**Autonomous disinfection spraying robot**

**Who needs it and why**
- Cleaning contractors and facility teams in hospitals, offices and shopping centres. They disinfect large indoor areas every day and want it done without a person in the fog.
- The robot drives a mapped route by itself and spreads disinfectant as a dry fog.
- 1,500 a year. Mid-priced: cost matters, but not at the expense of reliability.

**Performance**
- Carries 15 L of water-based, mildly corrosive disinfectant.
- Runs 6 h on a charge at 24 V.
- Puts out at least 2 L/h at the top setting, adjustable by hand on the robot.
- Releases the fog all round, at least 0.9 m above the floor, and leaves the floor dry.

**Size and movement**
- At most 600 mm wide, 650 mm long and 1,550 mm high.
- At most 60 kg empty, so that two people can load it.
- Turns on the spot in an 800 mm gap.
- Travels at 1 m/s between rooms.
- Crosses 8 mm thresholds and climbs 1-in-12 ramps with a full tank.
- Never drives down a stair.

**People**
- Touch screen and emergency stop between 1.0 and 1.45 m above the floor.
- The stop takes a 100 N slap.

**Must fit**
- Our charging station gives 29.4 V at 5 A. It touches two level contacts on the robot's back, 73 and 101 mm above the floor. A recharge takes at most 12 h.

**Environment and service**
- Smooth indoor floors, often damp.
- Spills and overfilling must not reach the electrics.
- The liquid section comes off for cleaning without tools.
- Navigation sensor, motor electronics and battery can each be changed without dismantling the upper half. The robot may be laid down for transport and service.

**Design reasoning**

**What the brief loads onto the floor**

With 15 L aboard I size for 65 kg, or 638 N. A 1-in-12 ramp takes 53 N of push, and rolling drag of about 2 % adds 13 N. The threshold is harder. A 50 mm caster meeting an 8 mm edge needs 1.08 times its own load as push. The emergency stop sets the frame's load: 100 N at 1.40 m above the floor, taken as level in case the hand comes from the side.

**Fog without wet floors**

A pressure nozzle is simple, but its larger drops fall out near the robot and wet the floor. An air-assisted nozzle makes finer drops but brings a compressor and its noise into a hospital corridor. I choose six ultrasonic discs at 1.7 MHz, rated at 2.6 L/h together and driven with 130 W. A knob sets their duty.

The discs need a shallow, steady level, so the tank feeds a basin below it through a float valve. A fan blows air in 68 mm above the liquid. Fog rises through a chimney in the tank and a 75 mm riser to four arms, whose mouths stand 1.02 m above the floor. The arms climb outward at 17 degrees, so condensate runs back.

**Where 15 litres go**

In the base, the liquid would lie low, but it would raise the whole base by about 60 mm (0.015 m³ over 0.25 m²) and need a pump. I put the tank above the deck, where gravity feeds the discs. The full robot's centre of mass then lies at an estimated 0.39 m, and the casters stand 188 mm ahead of the middle. It would pitch over only at about 0.48 g, about twice its braking.

**Turning in 800 mm**

With driven wheels 180 mm behind the middle and casters in front, the front corners would sweep a circle of about 950 mm. I put the two driven wheels on the middle line and a caster near each corner. The rounded base then turns within about 660 mm.

Six wheels on uneven ground need suspension. At the foot of the ramp the driven wheels must drop 8.6 mm (15.7 mm rise at the front casters × 228/416). They get 10 mm each way. Each wheel's aluminium carrier slides on two hardened 12 mm rods in ball bushings.

Four springs press with 73 N each. With 7 kg of wheels and carriers, that puts 361 N on the driven tyres. Springs of 110 N would lift the empty robot off its casters; these leave about 130 N there.

**Wheel torque and the parts behind it**

A geared motor would have to fit between wheel and battery, where there are 93 mm and the carrier takes 40 of them. A direct-drive hub motor needs none of that room.

- Ramp: 66 N × 0.0825 m / 2 = 2.7 N m per wheel, against 4.5 rated.
- Threshold: the two front casters carry 138 N, so the push is 149 N, or 6.1 N m per wheel, against 12 peak. The drive wheels' own climb takes 180 N × 35.4 mm = 6.4 N m each, and a grip of 35.4 / 74.5 = 0.48.
- Speed: 140 rpm on a 165 mm tyre is 1.21 m/s.

At full bump a wheel carries 219 N, 32 mm outboard of its carrier. The C45 axle sees 219 × 32 / 246 mm³ = 28 MPa at its flats. The same load puts about 114 N on each ball bushing. Two 6002 bearings carry the hub.

**An arch round the tank**

A central mast would stand where the tank and chimney belong. Two legs at the sides leave that space free and let the mist unit slide out forward. Each leg is a 40 × 15 × 1.5 mm steel tube, deep in the fore-and-aft direction. Taken as level, the slap gives 60 N m at each foot, and 60,000 / 1,355 mm³ = 44 MPa, against a yield of 235.

The head also twists the beam between the legs. A flat 3 mm web alone would turn by more than 3 degrees, so a closed tube is welded behind it.

**Keeping liquid and electrics apart**

If the float valve sticks, the basin spills into an overflow pipe 20 mm above its normal level. A funnel in the deck and a hose lead that liquid through the base to the floor. A bell over the pipe dips under the liquid, so hardly any fog escapes there. A rim on the tank catches filling spills. Kerbs, gaskets or seals guard the deck's openings; only the gap round the front camera's hump relies on the shell under it.

Tank and basin are polypropylene, and the mist unit's floor is stainless steel. Some disinfectants crack ABS, PC-ABS and acrylic, which many covers and panels are made of, so the buyer must name the liquid, and all that it reaches must be soaked in it.

**Seeing stairs and walls**

A lidar looks out through a slot 163 mm above the floor. One depth camera looks up from the front, another watches the floor ahead. Two infrared sensors see the floor 345 mm ahead of the front casters. With a grip of 0.4, braking is 361 × 0.4 / 65 = 2.2 m/s². From 1 m/s the robot needs at least 0.23 m, plus 0.1 m for 0.1 s of reaction.

**Power and cables**

The bought battery holds 25.9 V × 50 Ah = 1,295 Wh. Its 70 cells stand in seven rows of ten, about 154 × 220 mm, in a case of 170 × 230 mm. I estimate a draw of 182 W, so 6 h takes 1,092 Wh. Two relays in series cut the drives and mist unit, each through its own contact of the stop button.

Head cables run inside the legs to one plug at the neck. Motor leads pass through the hollow axles. Under the mist unit, two unlike round plugs hang on drip loops.

**Processes at 1,500 a year**

Covers, tank and nozzle are injection moulded: their double curves and screw towers would take many pieces in sheet, and the volume can carry the moulds. The frame is laser-cut and bent sheet with sawn or bent tube, which needs little tooling. Hubs are die-cast and then turned at the bearing seats. Carriers are milled, axles turned and milled.

**Building and servicing it**

The base grows upward from the bottom plate: casters, rods and carriers from above, motors and battery from below, then the upper plate with its electronics. Legs, deck, cross member, head and covers follow. The mist unit is built and leak-tested on the bench.

To clean it, the user drains the tank, pulls out the nozzle, undoes two thumb screws and two plugs, pulls off the drain elbow and lifts the unit away. The lidar comes out forward after four screws, the motor driver backward after six. The battery comes out downward.

**Check against the brief**

The changes asked for below are not yet in the model that follows; all of them hold up its release. Size, mass and turning circle must be checked again with them in.

- Size: met, 502 × 558 × 1,402 mm. Turning gap: met, 660 mm.
- Empty mass: met by estimate, 47.5 to 50.5 kg.
- Tank: met; it holds just under 16 L to the brim.
- Running time: to be tested. With 45 Ah the reserve would be only 6 %; 50 Ah leave 16 %, which is used up once the battery has aged by as much. How soon that is must be worked out, and the buyer asked when it may be replaced. The new brakes and valve will draw on it too: every 10 W takes 60 Wh, or 5 %. The battery can hardly grow further, for it must stay clearly below 60 Ah, which is all that 5 A can refill in 12 h.
- Recharge: to be tested. 50 Ah / 5 A = 10 h, but the last part charges more slowly, and electronics left on take their share. The contacts meet the station's heights.
- Fog output: 2.5 L/h expected, to be tested with condensation losses. Adjustment: met, by the knob on the front. Outlet height: met, 1.02 m. Dry floor: missed; a stuck float valve would wet it, and the fog itself is to be tested. A second, spring-closed valve must shut the feed when the basin overfills. Its place above the float valve, and the switch that senses the overfilling, must be worked out.
- Mapped route: not shown; the software must be proved on site. Speed: met, 1.21 m/s. Ramp: torque and travel met. The grip it takes, 66 / 361 = 0.18, is well within 0.4 but barely within half of that, so a damp ramp must be tried; if it slips, stronger springs must be worked out.
- Threshold: torque met, but it needs a grip of about 0.5, so it is to be tested, above all on wet tile. At the 0.4 taken for braking it stalls from rest, so the controller takes the edge at 0.5 m/s. That brings 8 J (65 kg × 0.5² / 2), against about 3 J to lift the driven wheels (361 N × 8 mm); what the casters' knock costs must be tested too.
- Stairs: missed; a stop from 1 m/s takes slightly more than the sensors' reach. They must see further ahead than 0.345 m: at half the grip, stopping takes 0.45 + 0.1 = 0.55 m. Their range of 600 mm, aslant from 0.2 m up, ends just there, so longer-ranged ones must replace them. These need a new place as well, for a beam that lands 0.55 m ahead would meet the upper edge of the lidar's slot. That place, and how well they read a shiny floor at so flat an angle, must be worked out.
- Screen and stop: met, at 1.23 and 1.40 m. The legs take the slap. On the back of the head, at 1.32 m, a steady push of about 67 N would tip the empty robot forward, and about 88 N the full one. So the stop stands on top of the head, where a slap presses down between the casters, and two ribs carry it to the head's front wall. A slap from the side must still be tested on the whole robot: held, 100 N there would tip it. Leaning on the head would still tip the robot, and the label on its back only warns against it. This stays open: casters further out or more weight low down must be worked out, and the buyer asked what push it must stand.
- Spills: to be tested. Overfilling: missed; the tank's rim holds about 1 L up to its cable notch, and more runs into the bay of the mist unit's electrics, so the rim needs an overflow to the outside. Tool-free removal: met, though opening the unit then takes a hex key. Separate service: met, though all three are unscrewed from below, with the robot laid down or lifted.
- Cost: not costed; moulds and bought units must be priced for 1,500 a year before release.

Three weak points remain. Braking harder than about 2 m/s² lifts the rear casters, and the body nods by up to 3 degrees. The controller must stay below that, so a stop from 1 m/s takes 0.25 + 0.1 = 0.35 m; how hard the shorted motors brake after an emergency stop must be worked out. There is no contact bumper, so obstacle detection rests on the sensors; one that cuts the drives must be added, and its give and the speed near people worked out. There is no mechanical brake either: the robot can be pushed slowly when off, but it should not be parked on a ramp. Each driven wheel needs a spring-applied brake with a hand release, of about 4 N m so that it stops the robot as well; holding alone takes 2.2 N m (53 N × 0.0825 m / 2). Only 9 mm are free between hub and carrier, so the base must grow wider for it, within the 600 mm.

design.py (build123d, millimetres) builds the pieces and their assembly, and ends with product, the parts list, where each made piece names the folder of its shop programs. Part 1 of 5:

FILE: design.py
"""Autonomous disinfection robot: a two-wheeled base, an arch with a screen head, and an ultrasonic mist unit."""

import math
from functools import cache

from build123d import *


SIDES = (1, -1)
UP = (Align.CENTER, Align.CENTER, Align.MIN)
DOWN = (Align.CENTER, Align.CENTER, Align.MAX)
WALL = 3  # of the large mouldings
THIN = 2.5  # of the small ones
DRAFT = 1
SHUT_OFF = 5  # the lean of a face on which the halves of a mould meet
ROOT_R = 0.8  # at the roots of ribs and round screw seats; the inside corners between walls have half the wall
GATE_RELIEF = (10, 0.7)  # width and depth of the room that a piece leaves for the vestige of its neighbour's gate
CLEAR = {3: 3.4, 4: 4.5, 5: 5.5, 6: 6.6}  # clearance holes
PITCH = {3: 0.5, 4: 0.7, 5: 0.8, 6: 1}
PILOT, BOSS_D, TAPPING_CLEAR = 2.9, 7.5, 4.5  # for 3.5 thread-forming screws
STANDOFF_HOLE, CLINCH_HOLE, INSERT_L = 4.2, {4: 5.4, 6: 8.7}, {3: 4, 4: 6}
WASHER_T = 2.5  # ISO 7089, M12
GASKET_T, GASKET_SET, BEAD_T = 3, 2, 2  # sponge gaskets, free and squeezed, and the bead that bites into them


def grid(x, y, centre=(0, 0)):
    """The four corners at plus and minus x and y."""
    return [(centre[0] + i * x, centre[1] + j * y) for j in SIDES for i in SIDES]


def tan(degrees):
    return math.tan(math.radians(degrees))


def sin(degrees):
    return math.sin(math.radians(degrees))


def cos(degrees):
    return math.cos(math.radians(degrees))


# Base shells; the plan is given at the floor of the lidar slot
BASE_HALF_W, BASE_HALF_L, BASE_BOW, FRONT_R, REAR_R = 246.4, 275, 720, 75, 60
SKIRT_Z, SLOT_Z, SHELL_TOP = 27, 163, 252
SKIRT_TAPER, SHELL_TAPER = 2, 8
SKIRT_WALL = 3.5  # it takes the knocks
SLOT_H, SLOT_BACK = 22, -176
FASCIA_Z, FASCIA_Y, FASCIA_LEAN, FASCIA_STEP = 75, -195, 16, 3  # the front steps in along a slanted crease
DECK_TOP = SHELL_TOP + WALL
HUMP_TOP, HUMP_FOOT_W, HUMP_TOP_W, HUMP_FOOT_Y, HUMP_TOP_Y = 268, 152, 106, -208, -221
HUMP_BLEND = [(5, 0), (1.4, 1.2), (0, 5)]  # its edge is rounded: depths under the top, and how far the flank is drawn in there
EYE = Plane((0, -246, 237), x_dir=(1, 0, 0), z_dir=(0, -cos(28), sin(28)))  # floor of the camera recess
EYE_W, EYE_H = 72, 20
LENSES, LENS_RIM, ENGRAVED = [(-26, 15), (-8, 11), (26, 15)], 0.45, 0.3  # place and diameter of the rims round the camera's lenses
SKIRT_TOWERS, TOWER_BOSS = grid(223, 118) + grid(66, 243), 8
SEAM_GAP, SEAM_LAP, REAR_SEAM, REAR_SPLAY, LIDAR_NOTCH = 0.3, 6, 100, 3, 62  # the skirt comes off in four panels
SHELL_TOWERS = grid(206, 135) + grid(120, 220)
DECK_TOWERS, DECK_GATE = grid(135, 110), (0, 35)
TOWER_SLOT = 6  # the screws of shell and deck stand in slots that point to the middle, and take up the scatter of the shrinkage
COMPUTER_AT, POWER_AT = (0, -55), (0, 170)  # each lies under a hatch, the fuses behind the tray
HATCHES, HATCH_OPENING, HATCH_HOLES, HATCH_T, KERB_H = [COMPUTER_AT, POWER_AT], (196, 126), grid(62, 73), 2, 5
HATCH_Z = DECK_TOP + KERB_H + GASKET_SET
GLANDS, GLAND_D, GLAND_L = [(-124, 50), (-20, 60), (-124, -80)], 25, 12  # every plug passes their holes
ISOLATOR_AT, ISOLATOR_D, ISOLATOR_L, ISOLATOR_STUDS = (-155, 200), 32, 34, (8, -8)  # behind the tray
LEG_NOTCH, LEG_NOTCH_Y, SHELL_NOTCH = (65, 52), 22, (-47, 79)  # the deck's notch for a leg core and its cables, and the shell's for its foot
OVERFLOW_AT, FUNNEL_D, SPOUT_Z, DOWN_HOSE = (109, 24), 40, 222, (14, 18)  # the overflow's way through the base
DOCK = Plane((0, BASE_HALF_L - 3, SLOT_Z), x_dir=(-1, 0, 0), z_dir=(0, cos(SKIRT_TAPER), sin(SKIRT_TAPER)))  # flat at the rear
CONTACTS, CONTACT_SCREWS, CONTACT_SIZE, SWITCH_AT, SWITCH_D = (-62, -90), 30, (90, 12, 3), -30, 16
FERRULE_D, FERRULE_T, LUG_T, LUG_L = 6, 1.2, 0.8, 14
SENSOR_D, SENSOR_L, DOCK_SENSORS = 12, 24, [(30, SWITCH_AT), (-30, SWITCH_AT)]
REAR_CLIFF = [(216, 228), (-216, 228)]  # they look straight down, behind and outboard of the rear casters
FRONT_CLIFF, CLIFF_RISE, CLIFF_DIP, CLIFF_TURN = (178, -194), 13, 30, 15  # they look out through the lidar slot, at the floor 345 ahead and 110 outboard of the casters
CLIFF_EYE = Plane((0, 0, CLIFF_RISE), x_dir=(1, 0, 0), z_dir=(0, -cos(CLIFF_DIP), -sin(CLIFF_DIP)))
CLIFF_FEET, CLIFF_WINDOW, CLIFF_WINDOW_Y = [(21, 22), (-21, 22)], (26, 62), -5

# Chassis
PLATE_Z, PLATE_T, UPPER_Z = 30, 4, 190
PLATE_TOP, UPPER_TOP = PLATE_Z + PLATE_T, UPPER_Z + PLATE_T
POST_L, POST_D, PEG_D, PEG_L = UPPER_Z - PLATE_TOP, 16, 9, 3.5
POSTS = grid(188, 106)
CASTERS, CASTER_H, CASTER_D, CASTER_TRAIL, CASTER_HOLES = grid(160, 208), 70, 50, 20, grid(23, 23)
CASTER_WELL, HAT_T, HAT_HOLES, HAT_TURN = 100, 3, grid(68, 18), 25
BATTERY, STRAP_T, STRAPS, STRAP_HOLE = (170, 230, 100), 1.5, (94, -94), 99
BAY, STRAP_NOTCH, BAY_LAP, BAY_SCREWS = (221, 238), 46, 14, grid(117.5, 60) + grid(70, 126)
DRIVER_AT, DRIVER_HOLES, DRIVER_THREAD = (0, 178), grid(56, 30), 8
LIDAR_AT, LIDAR_Z, LIDAR_HOLES, LIDAR_FEET = (0, -215), 110, grid(20, 16), [(51, 0), (-51, 0)]
BRACKET_T = 2
CAMERA_BACK, CAMERA_HOLES, CAMERA_FEET = 31, (22.5, -22.5), [(56, -245), (-56, -245)]
COMPUTER_HOLES, POWER_SIZE, POWER_HOLES, MAIN_FUSE_AT = grid(82, 40), (160, 100), grid(75, 45), (-58, 20)
BOARD_T, STANDOFF_L = 1.6, 12
PORTS, PORT_D, LIDAR_PORT, DOCK_PORT, BUSHING_D = [(43, 35), (-43, 35)], 40, (0, -155), (-32, 246), 20

# Suspension and hub motors
WHEEL_D, WHEEL_X, TYRE_W, TRAVEL = 165, 200, 44, 10
AXLE_Z = WHEEL_D / 2
ROD_X, ROD_Y, ROD_D = 148, 48, 12
RODS = grid(ROD_X, ROD_Y)
CARRIER, CARRIER_DROP, BUSH_D, BUSH_L, CLAMP_HOLES, CLAMP_T = (40, 128, 80), 30, 21, 30, grid(11, 17), 6  # for LM12UU linear ball bushings
CLAMP_W, CLAMP_STEP, CLAMP_GAP, CLAMP_THREAD = 52, 56, 0.3, 16
CARRIER_TOP = AXLE_Z - CARRIER_DROP + CARRIER[2]
BUFFER_L = AXLE_Z - CARRIER_DROP - TRAVEL - PLATE_TOP
GROOVE_Z, GROOVE_D, GROOVE_W, SPRING_SEAT = 186, 10, 1.25, WASHER_T  # for a DIN 6799 clip over an M12 washer
SPRING_Z = CARRIER_TOP + SPRING_SEAT
SPRING_WIRE, SPRING_D, SPRING_L, SPRING_FREE, SPRING_COILS = 2, 22.5, GROOVE_Z - SPRING_SEAT - SPRING_Z, 87, 10  # 73 N each, so that the wheels grip with a full tank and the casters keep a quarter of the empty weight
AXLE_D, AXLE_FLATS, AXLE_BORE, COLLAR_D, SEAT_D, SEAT_FLAT = 15, 12, 8, 20, 18, 7.7
AXLE_END, AXLE_SHOULDER = ROD_X - CARRIER[0] / 2 - WHEEL_X, ROD_X + CARRIER[0] / 2 - WHEEL_X
BEARING_D, BEARING_W, INNER_BEARING, OUTER_BEARING, WAVE_GAP = 32, 9, -19.5, 8, 0.5
BEARING_SEAT, JOURNAL_D = BEARING_D - 0.02, AXLE_D - 0.01  # for 6002 bearings whose outer rings turn: N7 and g6
LEAD_SLOT, LINING_T = (-9, 0, 8), 0.4  # from, to and width of the slot where the motor cable leaves the axle
HUB_D, HUB_BORE, HUB_MOUTH, HUB_END, HUB_WALL, STOCK = 126, 113, -19, 22, 4, 0.5
MAGNET_W, COVER_PCD, COVER_SCREWS = 26, 119.5, 6
WINDING_W, HALL_T, HALL_RADII, HALL_ARC = 30, 1, (34, 52), 70

# Arch. In its leaning plane Y runs up the legs and Z forward; the lines follow the right leg
LEAN = 5
ARCH = Plane((0, 65, 700), x_dir=(1, 0, 0), z_dir=(0, -cos(LEAN), sin(LEAN)))
LEG_LOW, LEG_MID, LEG_HIGH, LEG_T, LEG_DEPTH, LEG_BEVEL = 237, 250, 230, 30, 108, 14
KNEE, KNEE_SHIFT, WAIST, LEG_TOP, LEG_BOTTOM = (-295, -257), 22, (260, 303), 358, -470
PEAK, SHOULDER_Y, DISH = (125, 468), 406, (95, 456)
LEG_LINE = [(LEG_LOW, KNEE[0], 20), (LEG_MID, KNEE[1], 36), (LEG_MID, WAIST[0], 36), (LEG_HIGH, WAIST[1], 20)]
TOP_LINE = [(LEG_HIGH, SHOULDER_Y, 36), (*PEAK, 9), (*DISH, 30)]
UNDER_LINE, CHIN, NAPE, SHOULDER_SPLIT = [(LEG_HIGH - LEG_T, 388, 12), (128, 400, 30)], (80, 365, 45), (80, 392, 45), 28
FOOT_TOE, FOOT_HEEL, FOOT_TOP = 2, 198, 258
FLARE, FLARE_BEVEL, FLARE_ENDS = 8, 3, (-438, -425)  # the inner cover swells at its foot, and laps over the deck's kerb
LEG_SCREWS = [(LEG_LOW, -350), (LEG_MID, -200), (LEG_MID, -50), (LEG_HIGH, 330)]
LEG_GATES = (-210, 170)  # on the rear rim of the inner cover
CORE, CORE_WALL, CORE_R, CORE_IN, CORE_Z, CORE_BEND, CORE_ENDS = (15, 40), 1.5, 3, 17.5, 8, 45, (-506.5, 388)
SLEEVE_D, SLEEVE_WALL = 8, 1.2
FOOT_T, FOOT_BOLTS = 4, grid(15, 42, (-20, 0))
CROSS_T, CROSS_BOLTS, WEB_LOW, TAB_W, TAB_END = 3, (350, 376), 398, 100, -61
BEAM_Y, BEAM_HALF, BEAM_BOLT = 410.5, 198, 186  # the tube that takes the head's moment to the legs
CHEEK_BOLTS = [*((LEG_HIGH - CORE_IN, y) for y in CROSS_BOLTS), (BEAM_BOLT, BEAM_Y)]
WEB_BACK = CORE_Z + CORE[1] / 2
WEB_FRONT = WEB_BACK + CROSS_T
SHOULDER_SCREWS = [(s * x, y) for x, y in ((156, 430), (113, 438)) for s in SIDES]
NEST_R = 0.7  # in the cradle's corners, where the peaks of the front cover nest
SHOULDER_GATE = 8  # front and rear cover have their gates in the seam under the chin, to either side of the middle

# Head; its plane is the glass, with the origin in the middle of the display
HEAD_TILT = 15
HEAD = Plane((0, 15.5, 1232.5), x_dir=(1, 0, 0), z_dir=(0, -cos(HEAD_TILT), sin(HEAD_TILT)))
HEAD_W, HEAD_LOW, HEAD_HIGH, HEAD_R, BEZEL_D, HEAD_D, CREST_D = 190, -132, 154, 42, 58, 80, 114
SCREEN, SCREEN_GAP, GLASS_T = (136, 217), 1, 2
LCD, BED_T, BED_SET = (145, 229, 5), 1.5, 1  # the display's frame, and the foam that it is clamped on, free and squeezed
LCD_FRONT = -GLASS_T - THIN - BED_SET
LCD_BACK, LCD_SCREWS = LCD_FRONT - LCD[2], grid(81, 100)
SCREEN_OPENING = (SCREEN[0] + 2 * SCREEN_GAP, SCREEN[1] + 2 * SCREEN_GAP, 2 + SCREEN_GAP)
SPEAKER_AT = (55, -30)
FACE_CAMERA, STOP_AT, STOP_D, MIC_AT, MICS, MIC_D = 132, 23, 22, 46, (-40, -24, -8, 8, 24, 40), 2.5  # the stop and the microphones lie in the head's level top, at these depths behind the glass
HEAD_SCREWS, HEAD_BOSS = [(s * x, y) for x, y in ((79, -80), (46, 131)) for s in SIDES], 24
NECK_SCREWS, NECK_PORT, NECK_PORT_D = [(s * 34, y) for y in (-84, -67) for s in SIDES], (0, -76.5), 24
FRAME_T, FRAME_SCREWS, MAIN_AT, MAIN_HOLES = 4, [(20, 22), (-20, 22)], (0, -12), grid(50, 32)

# Tray
TRAY_Z, TRAY_T, TRAY_HALF_W, TRAY_FRONT, TRAY_REAR, LIP_TOP = 328, 2, 193, -185, 175, 375
TRAY_R, LIP_R, LIP_SPANS = 16, 12, (322, 300)
ANGLE_T, ANGLE_X, ANGLE_Y, TRAY_BOLTS, TRAY_SCREWS = 3, 202, 21, (-414, -390), grid(176, 110)
SPACER_D, SPACER_L, SPACER_HOLE = 12, LEG_LOW - CORE_IN + CORE[0] / 2 - CORE_WALL - ANGLE_X, 15
FLOOR_EYE = Plane((0, -123, 312), x_dir=(1, 0, 0), z_dir=(0, -cos(10), -sin(10)))  # back of the camera that watches the floor from under the tray
FLOOR_EYE_FEET = [(36, -106), (-36, -106)]
HOSE, HOSE_Z, HOSE_BEND, HOSE_END, HOSE_CLIP, TAIL_L = (12, 16), 312, 50, (-80, 148), -35, 18  # the drain hose, parked under the tray

# Mist unit
BOX_HALF_W, BOX_HALF_L, BOX_Z, BOX_TOP, BROW_R, BOX_EDGE = 185, 170, 343, 716, 38, 16
LID_HALF_W, LID_FRONT, LID_REAR, LID_R, LID_TOP = 148, -122, 158, 28, 713
FRONT = Plane((0, -BOX_HALF_L, BOX_Z), x_dir=(1, 0, 0), z_dir=(0, -cos(DRAFT), sin(DRAFT)))
FLANK = Plane((BOX_HALF_W, 0, BOX_Z), x_dir=(0, 1, 0), z_dir=(cos(DRAFT), 0, sin(DRAFT)))
BACK = Plane((0, BOX_HALF_L, BOX_Z), x_dir=(-1, 0, 0), z_dir=(0, cos(DRAFT), sin(DRAFT)))
PANEL_AT, PANEL_SIZE, GAUGE_AT, GAUGE_SIZE, INLAY_T = 82, (142, 92), 243, (136, 19), 1.5
KNOB_D, KNOB_H, KNOB_GAP = 45, 20, 1
KNOB_HUB, CLIP_T, POT_D, POT_DEPTH, POT_SHAFT, POT_FLAT, POT_LUG = 11, 0.4, 9, 7, 6, 4.5, (0, -7.6)
FINGER_AT, FINGER_D = (40, 130), 22  # the hole that the right lid is lifted by
GRIP_AT, GRIP_SIZE = (135, 110), (5, 70, 1.2)
FILTER_AT, FILTER_SIZE = 72, (160, 60)
SIDE_AT, SIDE_SIZE, SIDE_BLEND = 194, (276, 302), 5
FLOOR_Z, FLOOR_T, SKIRT_SCREW, SIDE_SCREWS = 345, 2, 17, (110, -110)
FLOOR_TOP = FLOOR_Z + FLOOR_T
FEET, FOOT_D, DOWEL_D, DOWEL_L = grid(140, 126), 20, 10, 4
DOWEL_HOLE, DOWEL_PLAY = DOWEL_D + 0.4, 4  # a hole and a slot locate the front feet; the rear ones have play, and are clamped
POWER_SOCKET, SIGNAL_SOCKET = (-100, 104), (-56, 112)
GX16, GX20, SOCKET_L, PLUG_L, PLUG_CLAMP = 16, 20, 11, 36, 3  # the threads of the round connectors
MIST_AT, MIST_SIZE, MIST_HOLES = (0, -90), (110, 70), grid(50, 30)
GENERATOR_AT, GENERATOR_HOLES = (30, 112), grid(66, 22)
CONVERTER_AT, CONVERTER_HOLES = (-115, -25), grid(43, 25)
BASIN_SIZE, BASIN_Z, BASIN_TOP = (262, 200), 422, 500
ATOMISER_SIZE, ATOMISER_WINDOW, ATOMISER_FLANGE, ATOMISER_RIB, STUB_L = (68, 114), (52, 98), (90, 136), 9, 12
ATOMISER_HOLES = grid(39, 36) + [(39, 0), (-39, 0)] + grid(17, 62)
FAN_AT, FAN_SIZE, FAN_HOLES, FAN_BORE = (-80, 50), (60, 25), grid(25, 25), 52
STANDPIPE_TOP, HOOD_D, HOOD_TOP = 534, 76, 550  # the air comes in 68 above the liquid, under a hood in the tank's floor
OVERFLOW, OVERFLOW_TOP, OUTLET_Z = (12, 16), 486, 326
BELL_BORE, BELL_WALL, BELL_ROOM, BELL_INLET, BELL_VENT = 24, 2, 10, (13, 8), 1.2  # the overflow's trap
FLOAT_D, DRAIN_D, VALVE_D, GAUGE_D, FITTING_PITCH = 10, 16, 20, 24, 1.5  # threads of the fittings
FLOAT_AT, DRAIN_AT, VALVE_AT, GAUGE_FLOAT, FILLER_AT = (85, -55), (85, 58), (-80, -55), (-110, 105), (96, -66)
LAMP_AT, LAMP_D, LAMP_HOLE, WEEP_AT = (0, -140), 5, 7.5, (40, -90)
TANK_SIZE, TANK_Z, TANK_RIM, FILLER_D, FITTING_BOSS = (328, 314), BASIN_TOP + GASKET_SET + BEAD_T, 683, 64, 7
TANK_TOP, FITTING_THREAD = TANK_RIM + WALL, FITTING_BOSS + WALL
RISER_Y, RISER_D, RISER_WALL, RISER_TOP, SOCKET_TOP, SEAL_CORD = 8, 75, 2.5, 953, 716, 2.5
LEAD_IN, LEAD_ANGLE = 3, 20  # where the riser enters its O-ring
COLLAR_W, COLLAR_R, COLLAR_KNEE, COLLAR_TOP = 114, 44, 720, 750
NOZZLE_TURN, CAP_D, CAP_TOP, ARM_RISE, ARM_Z = 9, 100, 59, 17, 13  # heights from the top of the riser
ARM_ROOT, ARM_TIP, ROOT_SIZE, TIP_SIZE, ARM_WALL, SPIGOT_L = 68, 182, (50, 45), (35, 28), 2, 8

# Sockets on the edges of the two boards, in each board's coordinates, with the way they face
POWER_PLUGS = dict(battery=(-58, -50, (0, -1)), drive=(20, -50, (0, -1)), mist=(38, -50, (0, -1)), head=(80, -28, (1, 0)), computer=(80, 9, (1, 0)),
                   stop=(-61, 50, (0, 1)), dock=(-45, 50, (0, 1)), switch=(-32, 50, (0, 1)), enable=(-21, 50, (0, 1)), control=(0, 50, (0, 1)))
MIST_PLUGS = dict(supply=(0, 35, (0, 1)), generator=(22, 35, (0, 1)), signal=(-20, 35, (0, 1)), fan=(-55, 12, (-1, 0)), tank=(-55, -8, (-1, 0)), basin=(55, 5, (1, 0)), knob=(0, -35, (0, -1)),
                  duty=(39, 35, (0, 1)), lamp=(-22, -35, (0, -1)))


# ---------------------------------------------------------------- sketches and features used throughout

def outline(points, plane=Plane.XY):
    """A polygon on a plane; a third number rounds that corner."""
    with BuildSketch(plane) as sketch:
        Polygon(*[p[:2] for p in points], align=None)
        for u, v, *radius in points:
            if radius:
                fillet(sketch.vertices().sort_by_distance((u, v, 0))[0], radius[0])
    return sketch.sketch


def oblong(width, height, radius, plane=Plane.XY, at=(0, 0)):
    """A rectangle with round corners on a plane."""
    with BuildSketch(plane) as sketch:
        with Locations(at):
            RectangleRounded(width, height, radius)
    return sketch.sketch


def about(centre, places):
    return [(centre[0] + x, centre[1] + y) for x, y in places]


def level(z):
    return Plane.XY.offset(z)


def headings(path, k):
    """The directions in which a path reaches and leaves its corner k."""
    ways = [(Vector(b[:2]) - Vector(a[:2])).normalized() for a, b in zip(path, path[1:])]
    return ways[max(k - 1, 0)], ways[min(k, len(ways) - 1)]


def shifted(path, by):
    """A path with round corners, moved to its left."""
    moved = []
    for k, (u, v, *radius) in enumerate(path):
        a, b = headings(path, k)
        step = (a + b) * (by / (1 + a.dot(b)))
        moved.append((u - step.Y, v + step.X, *(r - by * math.copysign(1, a.cross(b).Z) for r in radius)))
    return moved


def band(path, thickness, plane):
    """A strip of even thickness on the left of a path: the section of a bent sheet or a skin."""
    return outline(path + shifted(path, thickness)[::-1], plane)


def both_sides(path):
    """A path on the right, continued by its mirror image."""
    return path + [(-u, *rest) for u, *rest in path[::-1]]


def hat(half_span, height, foot, t):
    """The underside of a hat section, from left to right."""
    return both_sides([(half_span + foot, 0), (half_span, 0, 2 * t), (half_span, height, t)])[::-1]


def turned(profile):
    """A solid of revolution about Z, from radii and heights."""
    with BuildPart() as part:
        revolve(outline(profile, Plane.XZ), Axis.Z)
    return part.part


def ring(bore, outside, length):
    return turned([(bore / 2, 0), (outside / 2, 0), (outside / 2, length), (bore / 2, length)])


def cone(d, z0, z1, draft=DRAFT):
    """A drafted pin that is d across at z0 and narrows toward z1."""
    return turned([(0, z0), (d / 2, z0), (d / 2 - abs(z1 - z0) * tan(draft), z1), (0, z1)])


def pocket(floor_d, floor, mouth, grown):
    """The inside of a hollow screw tower that stands on the level floor, with its skin grown toward the outside."""
    return cone(floor_d + 2 * grown, floor + WALL - grown, mouth, -DRAFT)


def tower_slots(places):
    """The slots in the floors of screw towers that stand on the upper plate."""
    with BuildSketch(level(UPPER_TOP)) as slots:
        with Locations(*[Location((x, y), math.degrees(math.atan2(y, x))) for x, y in places]):
            SlotOverall(TOWER_SLOT, CLEAR[4])
    return slots.sketch


def inside_corners(shape, least=30):
    """The edges at which two faces meet in a hollow, and turn by more than the least angle."""
    sides = {}
    for face in shape.faces():
        for edge in face.edges():
            sides.setdefault(edge, []).append(face.normal_at(edge @ 0.5))
    return ShapeList(edge for edge, normals in sides.items() if normals[0].cross(normals[-1]).dot(edge % 0.5) < -sin(least))


def at_level(*heights):
    """Picks the edges that lie on one of these levels."""
    return lambda edge: any(all(abs((edge @ u).Z - z) < 0.01 for u in (0, 0.5, 1)) for z in heights)


def tap_hole(d, thread):
    """Depth of the drilled hole under a blind thread."""
    return thread + 3 * PITCH[d]


def tapped(d, thread):
    """A blind tapped hole from z = 0 downward, with the tap hole and the drill's point under the thread."""
    hole, core = tap_hole(d, thread), (d - PITCH[d]) / 2
    return turned([(0, 0), (d / 2, 0), (d / 2, -thread), (core, -thread), (core, -hole), (0, -hole - core / tan(59))])


def screw_boss(length, depth):
    """A boss for a thread-forming screw; its face is at z = 0 and its root below."""
    with BuildPart() as part:
        add(cone(BOSS_D, 0, -length, -0.75))
        add(cone(PILOT, 0, -depth, 0.6), mode=Mode.SUBTRACT)
    return part.part


def insert_boss(d, length):
    """A boss for a heat-set insert; its face is at z = 0 and its root below."""
    with BuildPart() as part:
        add(cone(2 * (d + 1), 0, -length, -DRAFT))
        add(cone(d + 0.7, 0, -INSERT_L[d] - 1.5, 0.6), mode=Mode.SUBTRACT)
    return part.part


def rib(size, radius, z, height):
    """A rib round a rectangle, with draft on both sides; it stands on the level z, or with a negative height hangs from it."""
    with BuildPart() as part:
        extrude(oblong(*size, radius, level(z)), height, taper=2)
        extrude(oblong(*(v - 2 * BEAD_T for v in size), radius - BEAD_T, level(z)), height, taper=-DRAFT, mode=Mode.SUBTRACT)
    return part.part


def frame_gasket(outside, inside, radius):
    """Soft closed-cell EPDM sponge, drawn free; bosses stop it at two thirds of its thickness."""
    with BuildPart() as part:
        with BuildSketch():
            RectangleRounded(*outside, radius + (outside[0] - inside[0]) / 2)
            RectangleRounded(*inside, radius, mode=Mode.SUBTRACT)
        extrude(amount=GASKET_T)
    return part.part


def lip(length, height, t, angle=90, corner=5):
    """A flange bent up from a sheet whose underside is z = 0. It runs along X; its outside meets the underside at y = 0 and the sheet lies toward +Y."""
    with BuildPart() as part:
        extrude(band([(-height / tan(angle), height), (0, 0, 2 * t), (4 * t, 0)], t, Plane.YZ), length / 2, both=True)
        fillet(part.edges().filter_by(lambda e: abs(e.length - t) < 0.01 and e.center().Z > height / 2), corner)
    return part.part


# ---------------------------------------------------------------- base shells

def base_plan(z, inset=0.0):
    """The outline of the base at a height."""
    grow = (SLOT_Z - z) * tan(SKIRT_TAPER if z < SLOT_Z else SHELL_TAPER) - inset
    with BuildSketch(level(z)) as plan:
        Rectangle(2 * (BASE_HALF_W + grow), 3 * BASE_HALF_L)
        for side in SIDES:
            with Locations((0, side * (BASE_HALF_L - BASE_BOW))):
                Circle(BASE_BOW + grow, mode=Mode.INTERSECT)
        fillet(plan.vertices().filter_by(lambda v: v.Y < 0 and abs(v.X) < BASE_HALF_W + grow + 1), FRONT_R + grow)
        fillet(plan.vertices().filter_by(lambda v: v.Y > 0), REAR_R + grow)
    return plan.sketch


def fascia(inset):
    """All that lies ahead of the slanted crease."""
    with BuildPart() as part:
        rake = [(FASCIA_Y + inset + (z - FASCIA_Z) * tan(FASCIA_LEAN), z) for z in (0, 300)]
        extrude(outline([*rake, (-350, 300), (-350, 0)], Plane.YZ), 300, both=True)
    return part.part


@cache
def skirt_body(inset):
    """The skirt as a solid; with an inset, the room in it."""
    top, bottom = SLOT_Z - inset, SKIRT_Z - inset
    stepped = lambda z: base_plan(z, inset + FASCIA_STEP * (z - FASCIA_Z) / (SLOT_Z - FASCIA_Z))
    with BuildPart() as relief:
        add(fascia(inset))
        loft([stepped(bottom), stepped(top)], ruled=True, mode=Mode.SUBTRACT)
    with BuildPart() as part:
        loft([base_plan(bottom, inset), base_plan(top, inset)], ruled=True)
        add(relief.part, mode=Mode.SUBTRACT)
        split(bisect_by=DOCK.offset(-min(inset, WALL)), keep=Keep.BOTTOM)
        with Locations(*SKIRT_TOWERS):
            add(pocket(14, PLATE_TOP + TOWER_BOSS, SLOT_Z + 1, min(inset, WALL)), mode=Mode.SUBTRACT)
    return part.part


def dock_holes():
    """Axis and diameter of the holes for the charging contacts, the docking sensors and the power switch."""
    holes = [(s * CONTACT_SCREWS, h, FERRULE_D + 0.4) for s in SIDES for h in CONTACTS] + [(x, h, SENSOR_D + 0.4) for x, h in DOCK_SENSORS] + [(0, SWITCH_AT, SWITCH_D + 0.4)]
    return [(Plane(DOCK.from_local_coords((x, height, -WALL / 2)), z_dir=(0, 1, 0)), d) for x, height, d in holes]


def skirt_ends(grown):
    """All that lies ahead of the slanted crease, or between the seams of the rear panel."""
    with BuildPart() as part:
        add(fascia(grown))
        extrude(outline(both_sides([(REAR_SEAM + grown + (z - SKIRT_Z) * tan(REAR_SPLAY), z) for z in (0, 300)]), Plane.XZ.offset(-350)), 200)
    return part.part


@cache
def skirt_ring():
    """The four panels of the skirt as one. Screws from below hold them, in the bosses under their towers."""
    with BuildPart() as part:
        add(skirt_body(0))
        add(skirt_body(SKIRT_WALL), mode=Mode.SUBTRACT)
        # Opening for the chassis and the wheels; the rim's notches pass knocks to the posts
        with BuildSketch(level(SLOT_Z - SKIRT_WALL)):
            add(outline(both_sides([(POSTS[0][0], SLOT_BACK + 5), (POSTS[0][0], -62, 6), (230, -62, 6), (230, 62, 6), (POSTS[0][0], 62, 6), (POSTS[0][0], 222, 30)])))
            with Locations(*POSTS):
                Circle(POST_D / 2 + 0.5)
        extrude(amount=SKIRT_WALL, mode=Mode.SUBTRACT)
        with Locations(*[Plane((x, y, PLATE_TOP), z_dir=(0, 0, -1)) for x, y in SKIRT_TOWERS]):
            add(insert_boss(4, TOWER_BOSS + 1))
    return part.part


def seam_lap(gap):
    """The inner half of the wall along the seams: the lip of a side panel, or with a gap its rebate."""
    with BuildPart() as part:
        add(skirt_body((SKIRT_WALL + SEAM_GAP / 2) / 2 - gap / 2))
        split(bisect_by=level(SLOT_Z - SKIRT_WALL - SEAM_GAP + gap), keep=Keep.BOTTOM)
        add(skirt_ends(-SEAM_LAP - gap), mode=Mode.SUBTRACT)
    return part.part


@cache
def end_panels():
    with BuildPart() as part:
        add(skirt_ring())
        add(skirt_ends(-SEAM_GAP / 2), mode=Mode.INTERSECT)
        add(seam_lap(SEAM_GAP), mode=Mode.SUBTRACT)
    return part.part


def make_skirt():
    """The front panel, whose seams lie in the crease. It slides off forward, and opens the way to the lidar."""
    with BuildPart() as part:
        add(end_panels())
        split(bisect_by=Plane.XZ, keep=Keep.TOP)
        # Back wall of the lidar slot, and the notch that passes the lidar
        for side in SIDES:
            length = BASE_HALF_W - 11 - LIDAR_NOTCH / 2
            extrude(oblong(length, THIN, 1, level(SLOT_Z), (side * (LIDAR_NOTCH / 2 + 1 + length / 2), SLOT_BACK + 2)), SLOT_H - 0.5, taper=0.75)
        with BuildSketch(level(SLOT_Z - SKIRT_WALL)):
            SlotCenterPoint((LIDAR_AT[0], SLOT_BACK), LIDAR_AT, LIDAR_NOTCH)
        extrude(amount=SKIRT_WALL, mode=Mode.SUBTRACT)
    return part.part


def make_rear_panel():
    """It slides off backward with the contacts, and opens the way to the motor driver."""
    with BuildPart() as part:
        add(end_panels())
        split(bisect_by=Plane.XZ, keep=Keep.BOTTOM)
        for axis, d in dock_holes():
            with Locations(axis):
                Cylinder(d / 2, 3 * WALL, mode=Mode.SUBTRACT)
    return part.part


def make_skirt_right():
    """It runs from the crease round the rear corner; its lips lie behind the front and the rear panel."""
    with BuildPart() as part:
        add(skirt_ring())
        split(bisect_by=Plane.YZ, keep=Keep.TOP)
        add(skirt_ends(SEAM_GAP / 2) - seam_lap(0), mode=Mode.SUBTRACT)
        with Locations((BASE_HALF_W, 0, SLOT_Z)):  # a groove passes under the upper shell's gate
            Box(50, *GATE_RELIEF, align=DOWN, mode=Mode.SUBTRACT)
    return part.part


def make_skirt_left():
    with BuildPart() as part:
        add(make_skirt_right().mirror(Plane.YZ))
    return part.part


def hump_section(z, inset, drawn_in=0):
    share = (z - SHELL_TOP) / (HUMP_TOP - SHELL_TOP)
    width = HUMP_FOOT_W + share * (HUMP_TOP_W - HUMP_FOOT_W) - 3.6 * inset
    rear = HUMP_FOOT_Y + share * (HUMP_TOP_Y - HUMP_FOOT_Y) - 1.7 * inset
    return oblong(width - 2 * drawn_in, 120, 16, level(z), (0, rear - drawn_in - 60))


@cache
def shell_body(inset):
    """The upper shell as a solid; with an inset, the room in it."""
    bottom = SLOT_Z - inset
    sloped = lambda z, more=0: base_plan(z, inset + more - (SLOT_Z - z) * (tan(SHELL_TAPER) - tan(SKIRT_TAPER)) * (z < SLOT_Z))
    with BuildPart() as hump:
        edge = [hump_section(HUMP_TOP - inset - depth, inset, drawn_in) for depth, drawn_in in HUMP_BLEND]
        loft([hump_section(SHELL_TOP - 8, inset), edge[0]], ruled=True)
        loft(edge)
        extrude(outline([(-300, -300), (300, -300), (300, 300), (-300, 300)], level(bottom)), SHELL_TOP - SLOT_Z)
    with BuildPart() as relief:
        add(fascia(inset))
        loft([sloped(bottom, FASCIA_STEP), sloped(HUMP_TOP + 5, FASCIA_STEP)], ruled=True, mode=Mode.SUBTRACT)
    with BuildPart() as part:
        loft([sloped(bottom), sloped(HUMP_TOP + 5)], ruled=True)
        add(relief.part, mode=Mode.SUBTRACT)
        add(hump.part, mode=Mode.INTERSECT)
        # Camera recess, open to the top
        floor = EYE.offset(-inset)
        loft([oblong(96 + inset, 80 + inset, 8, floor, (0, 25)), oblong(176 + inset, 130 + inset, 24, floor.offset(40), (0, 25))], ruled=True, mode=Mode.SUBTRACT)
        with Locations(*SHELL_TOWERS):
            add(pocket(12, UPPER_TOP, SHELL_TOP + 1, inset), mode=Mode.SUBTRACT)
    return part.part


def lidar_slot():
    end = [(SLOT_BACK + (z - SLOT_Z) * tan(FASCIA_LEAN), z) for z in (SLOT_Z - 2, SLOT_Z + SLOT_H)]
    with BuildPart() as part:
        extrude(outline([end[0], (*end[1], 6), (-350, SLOT_Z + SLOT_H), (-350, SLOT_Z - 2)], Plane.YZ), 320, both=True)
    return part.part


def eye_opening(length=30):
    """The opening in front of the depth camera."""
    with BuildPart() as part:
        with BuildSketch(Plane(EYE.origin + Vector(0, 14, -1), x_dir=(1, 0, 0), z_dir=(0, -1, 0))):
            SlotOverall(EYE_W, EYE_H)
        extrude(amount=length, taper=-DRAFT)
    return part.part


def make_upper_shell():
    with BuildPart() as part:
        add(shell_body(0))
        add(shell_body(WALL), mode=Mode.SUBTRACT)
        add([lidar_slot(), eye_opening()], mode=Mode.SUBTRACT)
        # Inside corners: the screw seats, the crease, all under the top, and those of the hump and the camera recess
        fillet(inside_corners(part.part).filter_by(at_level(UPPER_TOP + WALL)), ROOT_R)
        fillet(inside_corners(part.part).filter_by(lambda e: abs(e.center().X) > SHELL_TOWERS[0][0] and e.center().Z < SHELL_TOP - 2 * WALL), WALL / 2)
        fillet(inside_corners(part.part).filter_by(at_level(SHELL_TOP - WALL)).filter_by(lambda e: e.length > WALL), WALL / 2)
        fillet(inside_corners(part.part).filter_by(lambda e: abs(e.center().X) < 1), WALL / 2)
        # Opening under the deck, with notches for the leg feet, the rear hatch and the isolator
        (front, rear), bay = SHELL_NOTCH, HATCH_OPENING[0] / 2 + 4
        well = both_sides([(184, -186, 20), (184, front, 6), (LEG_LOW - 8, front, 4), (LEG_LOW - 8, rear, 4), (184, rear, 6), (184, 198, 20), (bay, 198, 6), (bay, POWER_AT[1] + HATCH_OPENING[1] / 2 + 4, 12)])
        extrude(outline(well, level(SHELL_TOP - WALL - 1)), WALL + 2, mode=Mode.SUBTRACT)
        with Locations((*ISOLATOR_AT, SHELL_TOP)):
            Hole(ISOLATOR_D / 2 + 7, WALL + 1)
        extrude(tower_slots(SHELL_TOWERS), WALL, mode=Mode.SUBTRACT)
    return part.part


HATCH_SCREWS = [p for hatch in HATCHES for p in about(hatch, HATCH_HOLES)]


def funnel(grown):
    """The inside of the deck's drain, with its skin grown toward the outside."""
    throat = DOWN_HOSE[0] / 2 + 0.8 * (grown - WALL)
    return turned([(0, DECK_TOP), (FUNNEL_D / 2 + 1.4 * grown, DECK_TOP), (throat + 0.35, DECK_TOP - 15 - 0.6 * grown), (throat + 0.1, SPOUT_Z), (0, SPOUT_Z)])


def make_deck():
    notches = [(s * LEG_LOW, LEG_NOTCH_Y) for s in SIDES]
    ears = oblong(2 * (LEG_LOW - WALL - 0.3), SHELL_NOTCH[1] - SHELL_NOTCH[0] + 10, 4, level(SHELL_TOP), (0, sum(SHELL_NOTCH) / 2))
    with BuildPart() as leg_kerbs:  # each stands inside its leg's cover, and runs out to the white one
        with Locations(*notches):
            add(rib([v + 2 * BEAD_T for v in LEG_NOTCH], 3 + BEAD_T, DECK_TOP, KERB_H))
        extrude(ears, WALL + KERB_H, taper=DRAFT, mode=Mode.INTERSECT)
    with BuildPart() as part:
        loft([base_plan(SHELL_TOP, 4), base_plan(DECK_TOP, 6)], ruled=True)
        extrude(ears, WALL, taper=DRAFT)
        extrude(hump_section(SHELL_TOP, -0.4), WALL, mode=Mode.SUBTRACT)
        # Screw towers, the drain under the overflow, ribs, and notches for the leg cores; a kerb keeps spills out of every opening
        with Locations(*DECK_TOWERS):
            add([pocket(12, UPPER_TOP, SHELL_TOP + 1, WALL), cone(18.5, DECK_TOP, DECK_TOP + KERB_H)])
            add(pocket(12, UPPER_TOP, HATCH_Z, 0), mode=Mode.SUBTRACT)
        extrude(tower_slots(DECK_TOWERS), WALL, mode=Mode.SUBTRACT)
        with Locations(OVERFLOW_AT):
            add(funnel(WALL))
            add(funnel(0), mode=Mode.SUBTRACT)
        fillet(inside_corners(part.part).filter_by(lambda e: e.is_closed and e.center().Z > SPOUT_Z), WALL / 2)
        extrude(oblong(340, 1.8, 0.8, level(SHELL_TOP), (0, -165)), -8, taper=DRAFT)
        for x in (-150, 150):
            extrude(oblong(1.8, 350, 0.8, level(SHELL_TOP), (x, 0)), -8, taper=DRAFT)
        for at in notches:
            extrude(oblong(*LEG_NOTCH, 3, level(SHELL_TOP), at), WALL, mode=Mode.SUBTRACT)
        add(leg_kerbs.part)
        # Service openings with bosses for their hatches, and holes for the cable glands and the isolator
        for at in HATCHES:
            extrude(oblong(*HATCH_OPENING, 10, level(SHELL_TOP), at), WALL, mode=Mode.SUBTRACT)
        with Locations(*HATCHES):
            add(rib([v + 2 * BEAD_T for v in HATCH_OPENING], 10 + BEAD_T, DECK_TOP, KERB_H))
        with Locations(*[(x, y, HATCH_Z) for x, y in HATCH_SCREWS]):
            add(insert_boss(4, HATCH_Z - DECK_TOP))
        for places, d in ((GLANDS, GLAND_D), ([ISOLATOR_AT], ISOLATOR_D)):
            with Locations(*[(x, y, DECK_TOP) for x, y in places]):
                Hole(d / 2 + 0.15, WALL + 1)
        # The roots of ribs, kerbs and bosses and the screw seats are rounded, but not the floors under the inserts
        fillet(inside_corners(part.part).filter_by(at_level(UPPER_TOP + WALL, SHELL_TOP, DECK_TOP)).filter_by(lambda e: not e.is_closed or e.radius > 3), ROOT_R)
        with Locations(DECK_GATE):  # the stub of the sprue lies under the tray
            add(cone(5, DECK_TOP, HATCH_Z))
    return part.part


def make_deck_hatch():
    with BuildPart() as part:
        with BuildSketch():
            RectangleRounded(*(size + 12 for size in HATCH_OPENING), 16)
            with Locations(*[(x, 0) for x, y in HATCH_HOLES[:2]]):
                SlotCenterToCenter(2 * HATCH_HOLES[0][1], 16, rotation=90)
            with Locations(*HATCH_HOLES):
                Circle(CLEAR[4] / 2, mode=Mode.SUBTRACT)
        extrude(amount=HATCH_T)
    return part.part


def make_hatch_gasket():
    return frame_gasket([v + 10 for v in HATCH_OPENING], [v - 6 for v in HATCH_OPENING], 7)


# ---------------------------------------------------------------- arch covers

def core_y(z):
    """Where the middle of a leg core lies at a height."""
    return ARCH.origin.Y + (z - ARCH.origin.Z) * tan(LEAN) - CORE_Z / cos(LEAN)


def leg_middle(y):
    """The leg covers step forward below the knee."""
    return KNEE_SHIFT * min(max((KNEE[1] - y) / (KNEE[1] - KNEE[0]), 0), 1)


def in_arch(y, z, *radius):
    """A point of the robot's side view in the arch's side view."""
    point = ARCH.to_local_coords(Vector(0, y, z))
    return (point.Y, point.Z, *radius)


@cache
def under_skin(inset):
    """All that lies inside the outer face of the white covers, less an inset."""
    foot = LEG_LOW + (SHELL_TOP - SKIRT_Z) * tan(SHELL_TAPER)
    with BuildPart() as feet:
        extrude(outline(shifted(both_sides([(foot, SKIRT_Z), (LEG_LOW, SHELL_TOP), (LEG_LOW, TRAY_Z + 30)]), inset), Plane.XZ), 260, both=True)
    with BuildPart() as part:
        extrude(outline(shifted(both_sides([(LEG_LOW, -400), *LEG_LINE, *TOP_LINE]), inset)), 260, both=True)
        add(ARCH.to_local_coords(feet.part))
    return part.part


def leg_screws(depth):
    """Where the cover screws of the right leg lie, at a depth under the white cover's outside; each plane faces inward."""
    return [Plane((x - depth, y, CORE_Z), z_dir=(-1, 0, 0)) for x, y in LEG_SCREWS]


def make_outer_cover_right():
    half, top = LEG_DEPTH / 2, PEAK[1] + 10
    deck = in_arch(core_y(FOOT_TOP), FOOT_TOP)[0]
    front = [(y, leg_middle(y) + half, r) for y, r in ((KNEE[1], 25), (KNEE[0], 25), (deck - 20, 16))]
    foot = [in_arch(FOOT_TOE, SLOT_Z + 2, 16), in_arch(FOOT_HEEL, SLOT_Z + 2, 6), in_arch(FOOT_HEEL - 8, FOOT_TOP, 6)]
    rear = [(y, leg_middle(y) - half, r) for y, r in ((deck + 3, 8), (KNEE[0], 25), (KNEE[1], 25))]
    with BuildPart() as part:
        add(under_skin(0))
        add(under_skin(WALL), mode=Mode.SUBTRACT)
        extrude(outline([(top, half), *front, *foot, *rear, (top, -half)], Plane.YZ.offset(PEAK[0] + 5)), 150, mode=Mode.INTERSECT)
        # Ribs that nest in the inner cover, and bosses that bear on the leg core
        for z in (half - 9, 9 - half):
            extrude(oblong(WAIST[0] - KNEE[1] - 40, 1.8, 0.8, Plane.YZ.offset(LEG_MID - WALL), (0, z)), -5, taper=DRAFT)
        reach = CORE_IN + CORE[0] / 2 - CORE_WALL
        with Locations(*leg_screws(reach)):
            add(screw_boss(reach - WALL + 1, reach - WALL))
        # Pockets over the inner cover's gates
        width, depth = GATE_RELIEF
        for y in LEG_GATES:
            extrude(oblong(width, width, 2, Plane.YZ.offset(LEG_MID - WALL), (y, -half)), depth, mode=Mode.SUBTRACT)
    return part.part


def make_outer_cover_left():
    with BuildPart() as part:
        add(make_outer_cover_right().mirror(Plane.YZ))
    return part.part


def stations(path, steps=3):
    """Points and headings along a path, several on each round corner."""
    for k, (u, v, *radius) in enumerate(path):
        a, b = headings(path, k)
        if not radius:
            yield Vector(u, v), a
            continue
        turn = math.degrees(math.asin(a.cross(b).Z))
        spoke = a.rotate(Axis.Z, -math.copysign(90, turn)) * radius[0]
        centre = Vector(u, v) - a * radius[0] * tan(abs(turn) / 2) - spoke
        for i in range(steps + 1):
            yield centre + spoke.rotate(Axis.Z, turn * i / steps), a.rotate(Axis.Z, turn * i / steps)


def leg_section(at, way, inset, flare=0):
    """The section of the right inner cover across its path; flare runs from 0 on the leg to 1 at its foot."""
    depth = LEG_T + flare * FLARE
    slope = (LEG_BEVEL + flare * (FLARE_BEVEL - LEG_BEVEL)) / (depth - WALL)
    edge = LEG_DEPTH / 2 - 1 - inset * math.hypot(1, slope)
    wide, narrow = edge + slope * (WALL + 2 + inset), edge - slope * (depth - WALL - inset)
    trapezium = [(-2 - inset, -wide), (depth - inset, -narrow, 8 - inset), (depth - inset, narrow, 8 - inset), (-2 - inset, wide)]
    return outline(trapezium, Plane((at.X, at.Y, leg_middle(at.Y)), x_dir=(-way.Y, way.X, 0), z_dir=way))


@cache
def leg_body(inset):
    """The right inner cover as a solid that runs out through the white one; with an inset, the room in it."""
    low, high = FLARE_ENDS
    foot = lambda y, flare: leg_section(Vector(LEG_LOW, y), Vector(0, 1), inset, flare)
    path = [(LEG_LOW, high), *LEG_LINE, (LEG_HIGH, LEG_TOP + 10 + inset)]
    with BuildPart() as part:
        loft([foot(LEG_BOTTOM - inset, 1), foot(low, 1)], ruled=True)
        loft([foot(low + (high - low) * a / 180, (1 + cos(a)) / 2) for a in range(0, 181, 45)])
        loft([leg_section(at, way, inset) for at, way in stations(path)], ruled=True)
    return part.part

def leg_length():
    """The part of a leg between the deck and the shoulder; both ends have draft."""
    with BuildPart() as deck:
        extrude(outline([(LEG_LOW - LEG_T - 20, DECK_TOP + 0.5), (LEG_MID + 10, DECK_TOP - 0.2), (LEG_MID + 10, 200), (LEG_LOW - LEG_T - 20, 200)], Plane.XZ), 200, both=True)
    with BuildPart() as part:
        extrude(outline([(LEG_HIGH - LEG_T - 10, LEG_TOP - 0.6), (LEG_MID + 10, LEG_TOP), (LEG_MID + 10, LEG_BOTTOM), (LEG_HIGH - LEG_T - 10, LEG_BOTTOM)]), 100, both=True)
        add(ARCH.to_local_coords(deck.part.moved(Location((0, 0, 0.2)))), mode=Mode.SUBTRACT)
    return part.part


def make_inner_cover_right():
    with BuildPart() as part:
        add(leg_body(0))
        add(leg_body(WALL), mode=Mode.SUBTRACT)
        add(leg_length(), mode=Mode.INTERSECT)
        add(under_skin(WALL), mode=Mode.INTERSECT)
        # Counterbored pads that bear on the leg core, and holes for the grommets round the tray spacers
        with Locations(*leg_screws(CORE_IN + CORE[0] / 2)):
            Cylinder(5.5, 3, align=UP)
        with Locations(*leg_screws(LEG_T)):
            CounterBoreHole(TAPPING_CLEAR / 2, 3.75, THIN, 6)
        with Locations(*[Plane((LEG_LOW - LEG_T, y, CORE_Z), z_dir=(-1, 0, 0)) for y in TRAY_BOLTS]):
            Hole(SPACER_HOLE / 2, WALL + 1)
    return part.part


def make_inner_cover_left():
    with BuildPart() as part:
        add(make_inner_cover_right().mirror(Plane.YZ))
    return part.part


@cache
def shoulder_body(side, inset):
    """The front (1) or rear (-1) of the shoulders as a solid that runs out through the white covers; with an inset, the room in it."""
    bottom, half = LEG_TOP - 10 - inset, LEG_DEPTH / 2
    under, seam = (both_sides([(LEG_HIGH - LEG_T, bottom), *UNDER_LINE, dip]) for dip in (CHIN if side > 0 else NAPE, CHIN))
    rows = [(both_sides([(LEG_HIGH, bottom), *TOP_LINE]), side * (half + 0.4 - 1.1 * inset))]
    rows += [(shifted(under, -step - inset), side * (half - LEG_BEVEL + back - inset)) for step, back in ((4, 1), (1.5, -2), (0.3, -5))]
    rows += [(shifted(seam, 0.4 - inset), SHOULDER_SPLIT + 0.1 + side * (0.1 - inset))]
    frame = both_sides([(300 + inset, bottom), (300 + inset, 540 + inset)])[::-1]
    with BuildPart() as part:
        loft([outline(line + frame, level(z)) for line, z in rows], ruled=True)
    return part.part


@cache
def scoop(grown):
    """The hollow in the front of the shoulders in which the head lies."""
    floor = Plane(ARCH.location.inverse() * HEAD.offset(-HEAD_D - grown).location)
    with BuildPart() as part:
        extrude(oblong(164 + grown, 200 + grown, 40, floor, (0, HEAD_LOW + 102)), 45, taper=-50)
    return part.part


def above_legs(side):
    """The plane, with draft, at which a shoulder cover meets the inner covers."""
    return Plane((0, LEG_TOP + 0.1, SHOULDER_SPLIT), z_dir=(0, 1, -side * tan(0.6)))


def seam_relief(side):
    """The pocket in the seam of the front (1) or rear (-1) shoulder cover, over the gate of the other"""
    width, depth = GATE_RELIEF
    with BuildPart() as part:
        with Locations((-side * SHOULDER_GATE, CHIN[1], SHOULDER_SPLIT + 0.1 + side * 0.1)):
            Box(width, width, 2 * depth)
    return part.part


def make_shoulder_front():
    with BuildPart() as bosses:
        with Locations(*[Plane((x, y, WEB_FRONT), z_dir=(0, 0, -1)) for x, y in SHOULDER_SCREWS]):
            add(screw_boss(30, 30))
        add(shoulder_body(1, WALL / 2), mode=Mode.INTERSECT)
    with BuildPart() as part:
        add(shoulder_body(1, 0))
        add(shoulder_body(1, WALL), mode=Mode.SUBTRACT)
        add(under_skin(WALL), mode=Mode.INTERSECT)
        split(bisect_by=above_legs(1), keep=Keep.TOP)
        add(scoop(WALL), mode=Mode.SUBTRACT)
        add(bosses.part)
        fillet(inside_corners(part.part).filter_by(lambda e: e.length > 12), WALL / 2)
        # The peaks are rounded where they nest in the cradle
        fillet([part.edges().sort_by_distance((s * (PEAK[0] - 7), PEAK[1] - 6, LEG_DEPTH / 2 - 2))[0] for s in SIDES], NEST_R + 0.1)
        add(seam_relief(1), mode=Mode.SUBTRACT)
    return part.part


def towers(places, z, floor_d, depth, grown):
    """The insides of hollow screw towers that stand on the level z and open toward -Z, with their skin grown toward the outside."""
    with BuildPart() as part:
        with Locations(*[(x, y, z) for x, y in places]):
            add(cone(floor_d + 1.6 * grown, grown - THIN, -depth, -DRAFT))
    return part.part


def make_shoulder_rear():
    with BuildPart() as part:
        add(shoulder_body(-1, 0))
        add(shoulder_body(-1, WALL) - towers(SHOULDER_SCREWS, WEB_BACK, 8.5, 100, THIN), mode=Mode.SUBTRACT)
        add(under_skin(WALL), mode=Mode.INTERSECT)
        split(bisect_by=above_legs(-1), keep=Keep.TOP)
        add(towers(SHOULDER_SCREWS, WEB_BACK, 8.5, 20, THIN))
        add(towers(SHOULDER_SCREWS, WEB_BACK, 8.5, 100, 0), mode=Mode.SUBTRACT)
        fillet(inside_corners(part.part).filter_by(at_level(WEB_BACK - THIN)), ROOT_R)
        fillet(inside_corners(part.part), WALL / 2)
        add(seam_relief(-1), mode=Mode.SUBTRACT)
        with Locations(*[(x, y, WEB_BACK) for x, y in SHOULDER_SCREWS]):
            Hole(TAPPING_CLEAR / 2, THIN + 1)
    return part.part


def arch_to_head(shape):
    return shape.moved(HEAD.location.inverse() * ARCH.location)


def make_cradle():
    """The white lining of the scoop, with the top of the arch between the peaks. It is drawn in the head's coordinates."""
    with BuildPart() as lining:
        add(scoop(WALL))
        add(under_skin(WALL / 2), mode=Mode.INTERSECT)
        add(shoulder_body(1, 0).fuse(shoulder_body(-1, 0).moved(Location((0, 0, 1)))), mode=Mode.INTERSECT)
    with BuildPart() as whole:
        add(under_skin(0))
        add(under_skin(WALL), mode=Mode.SUBTRACT)
        with Locations((0, PEAK[1])):
            Box(2 * PEAK[0] + 9.4, 60, LEG_DEPTH, mode=Mode.INTERSECT)
        add(lining.part)
        add(scoop(0), mode=Mode.SUBTRACT)
    with BuildPart() as part:
        add(arch_to_head(whole.part))
        fillet(inside_corners(part.part).filter_by(at_level(-HEAD_D, -HEAD_D - WALL)), WALL / 2)
        fillet(inside_corners(part.part).filter_by(lambda e: e.length > 12), NEST_R)
        with Locations(level(-HEAD_D)):
            with Locations(*NECK_SCREWS):
                Hole(CLEAR[4] / 2, WALL + 1)
            with Locations(NECK_PORT):
                Hole(NECK_PORT_D / 2, WALL + 1)
    return part.part


# ---------------------------------------------------------------- head shells

def head_section(depth, inset, low=HEAD_LOW, high=HEAD_HIGH, width=HEAD_W, radius=HEAD_R):
    return oblong(width - 2 * inset, high - low - 2 * inset, radius - inset, level(-depth), (0, (low + high) / 2))


def bezel_section(depth, inset):
    """The top of the head is level, so the section grows upward with the depth."""
    return head_section(depth, inset - depth * tan(1.5), high=HEAD_HIGH + depth * (tan(HEAD_TILT) - tan(1.5)))


@cache
def bezel_body(inset):
    """The dark front of the head as a solid; with an inset, the room in it."""
    with BuildPart() as part:
        loft([bezel_section(inset + GLASS_T * (inset > 0), inset), bezel_section(BEZEL_D + inset, inset)], ruled=True)
    return part.part


def head_top(depth):
    """The level top of the head, with the origin at a depth behind the glass."""
    return Plane((0, HEAD_HIGH + depth * tan(HEAD_TILT), -depth), x_dir=(1, 0, 0), z_dir=(0, cos(HEAD_TILT), sin(HEAD_TILT)))


def speaker_slots():
    with BuildSketch(Plane.YZ) as slots:
        with Locations(SPEAKER_AT), GridLocations(0, 5.5, 1, 3):
            SlotOverall(56, 3)
    return slots.sketch


def mic_holes():
    return [Plane(head_top(MIC_AT).from_local_coords((x, 0)), z_dir=head_top(MIC_AT).z_dir) for x in MICS]
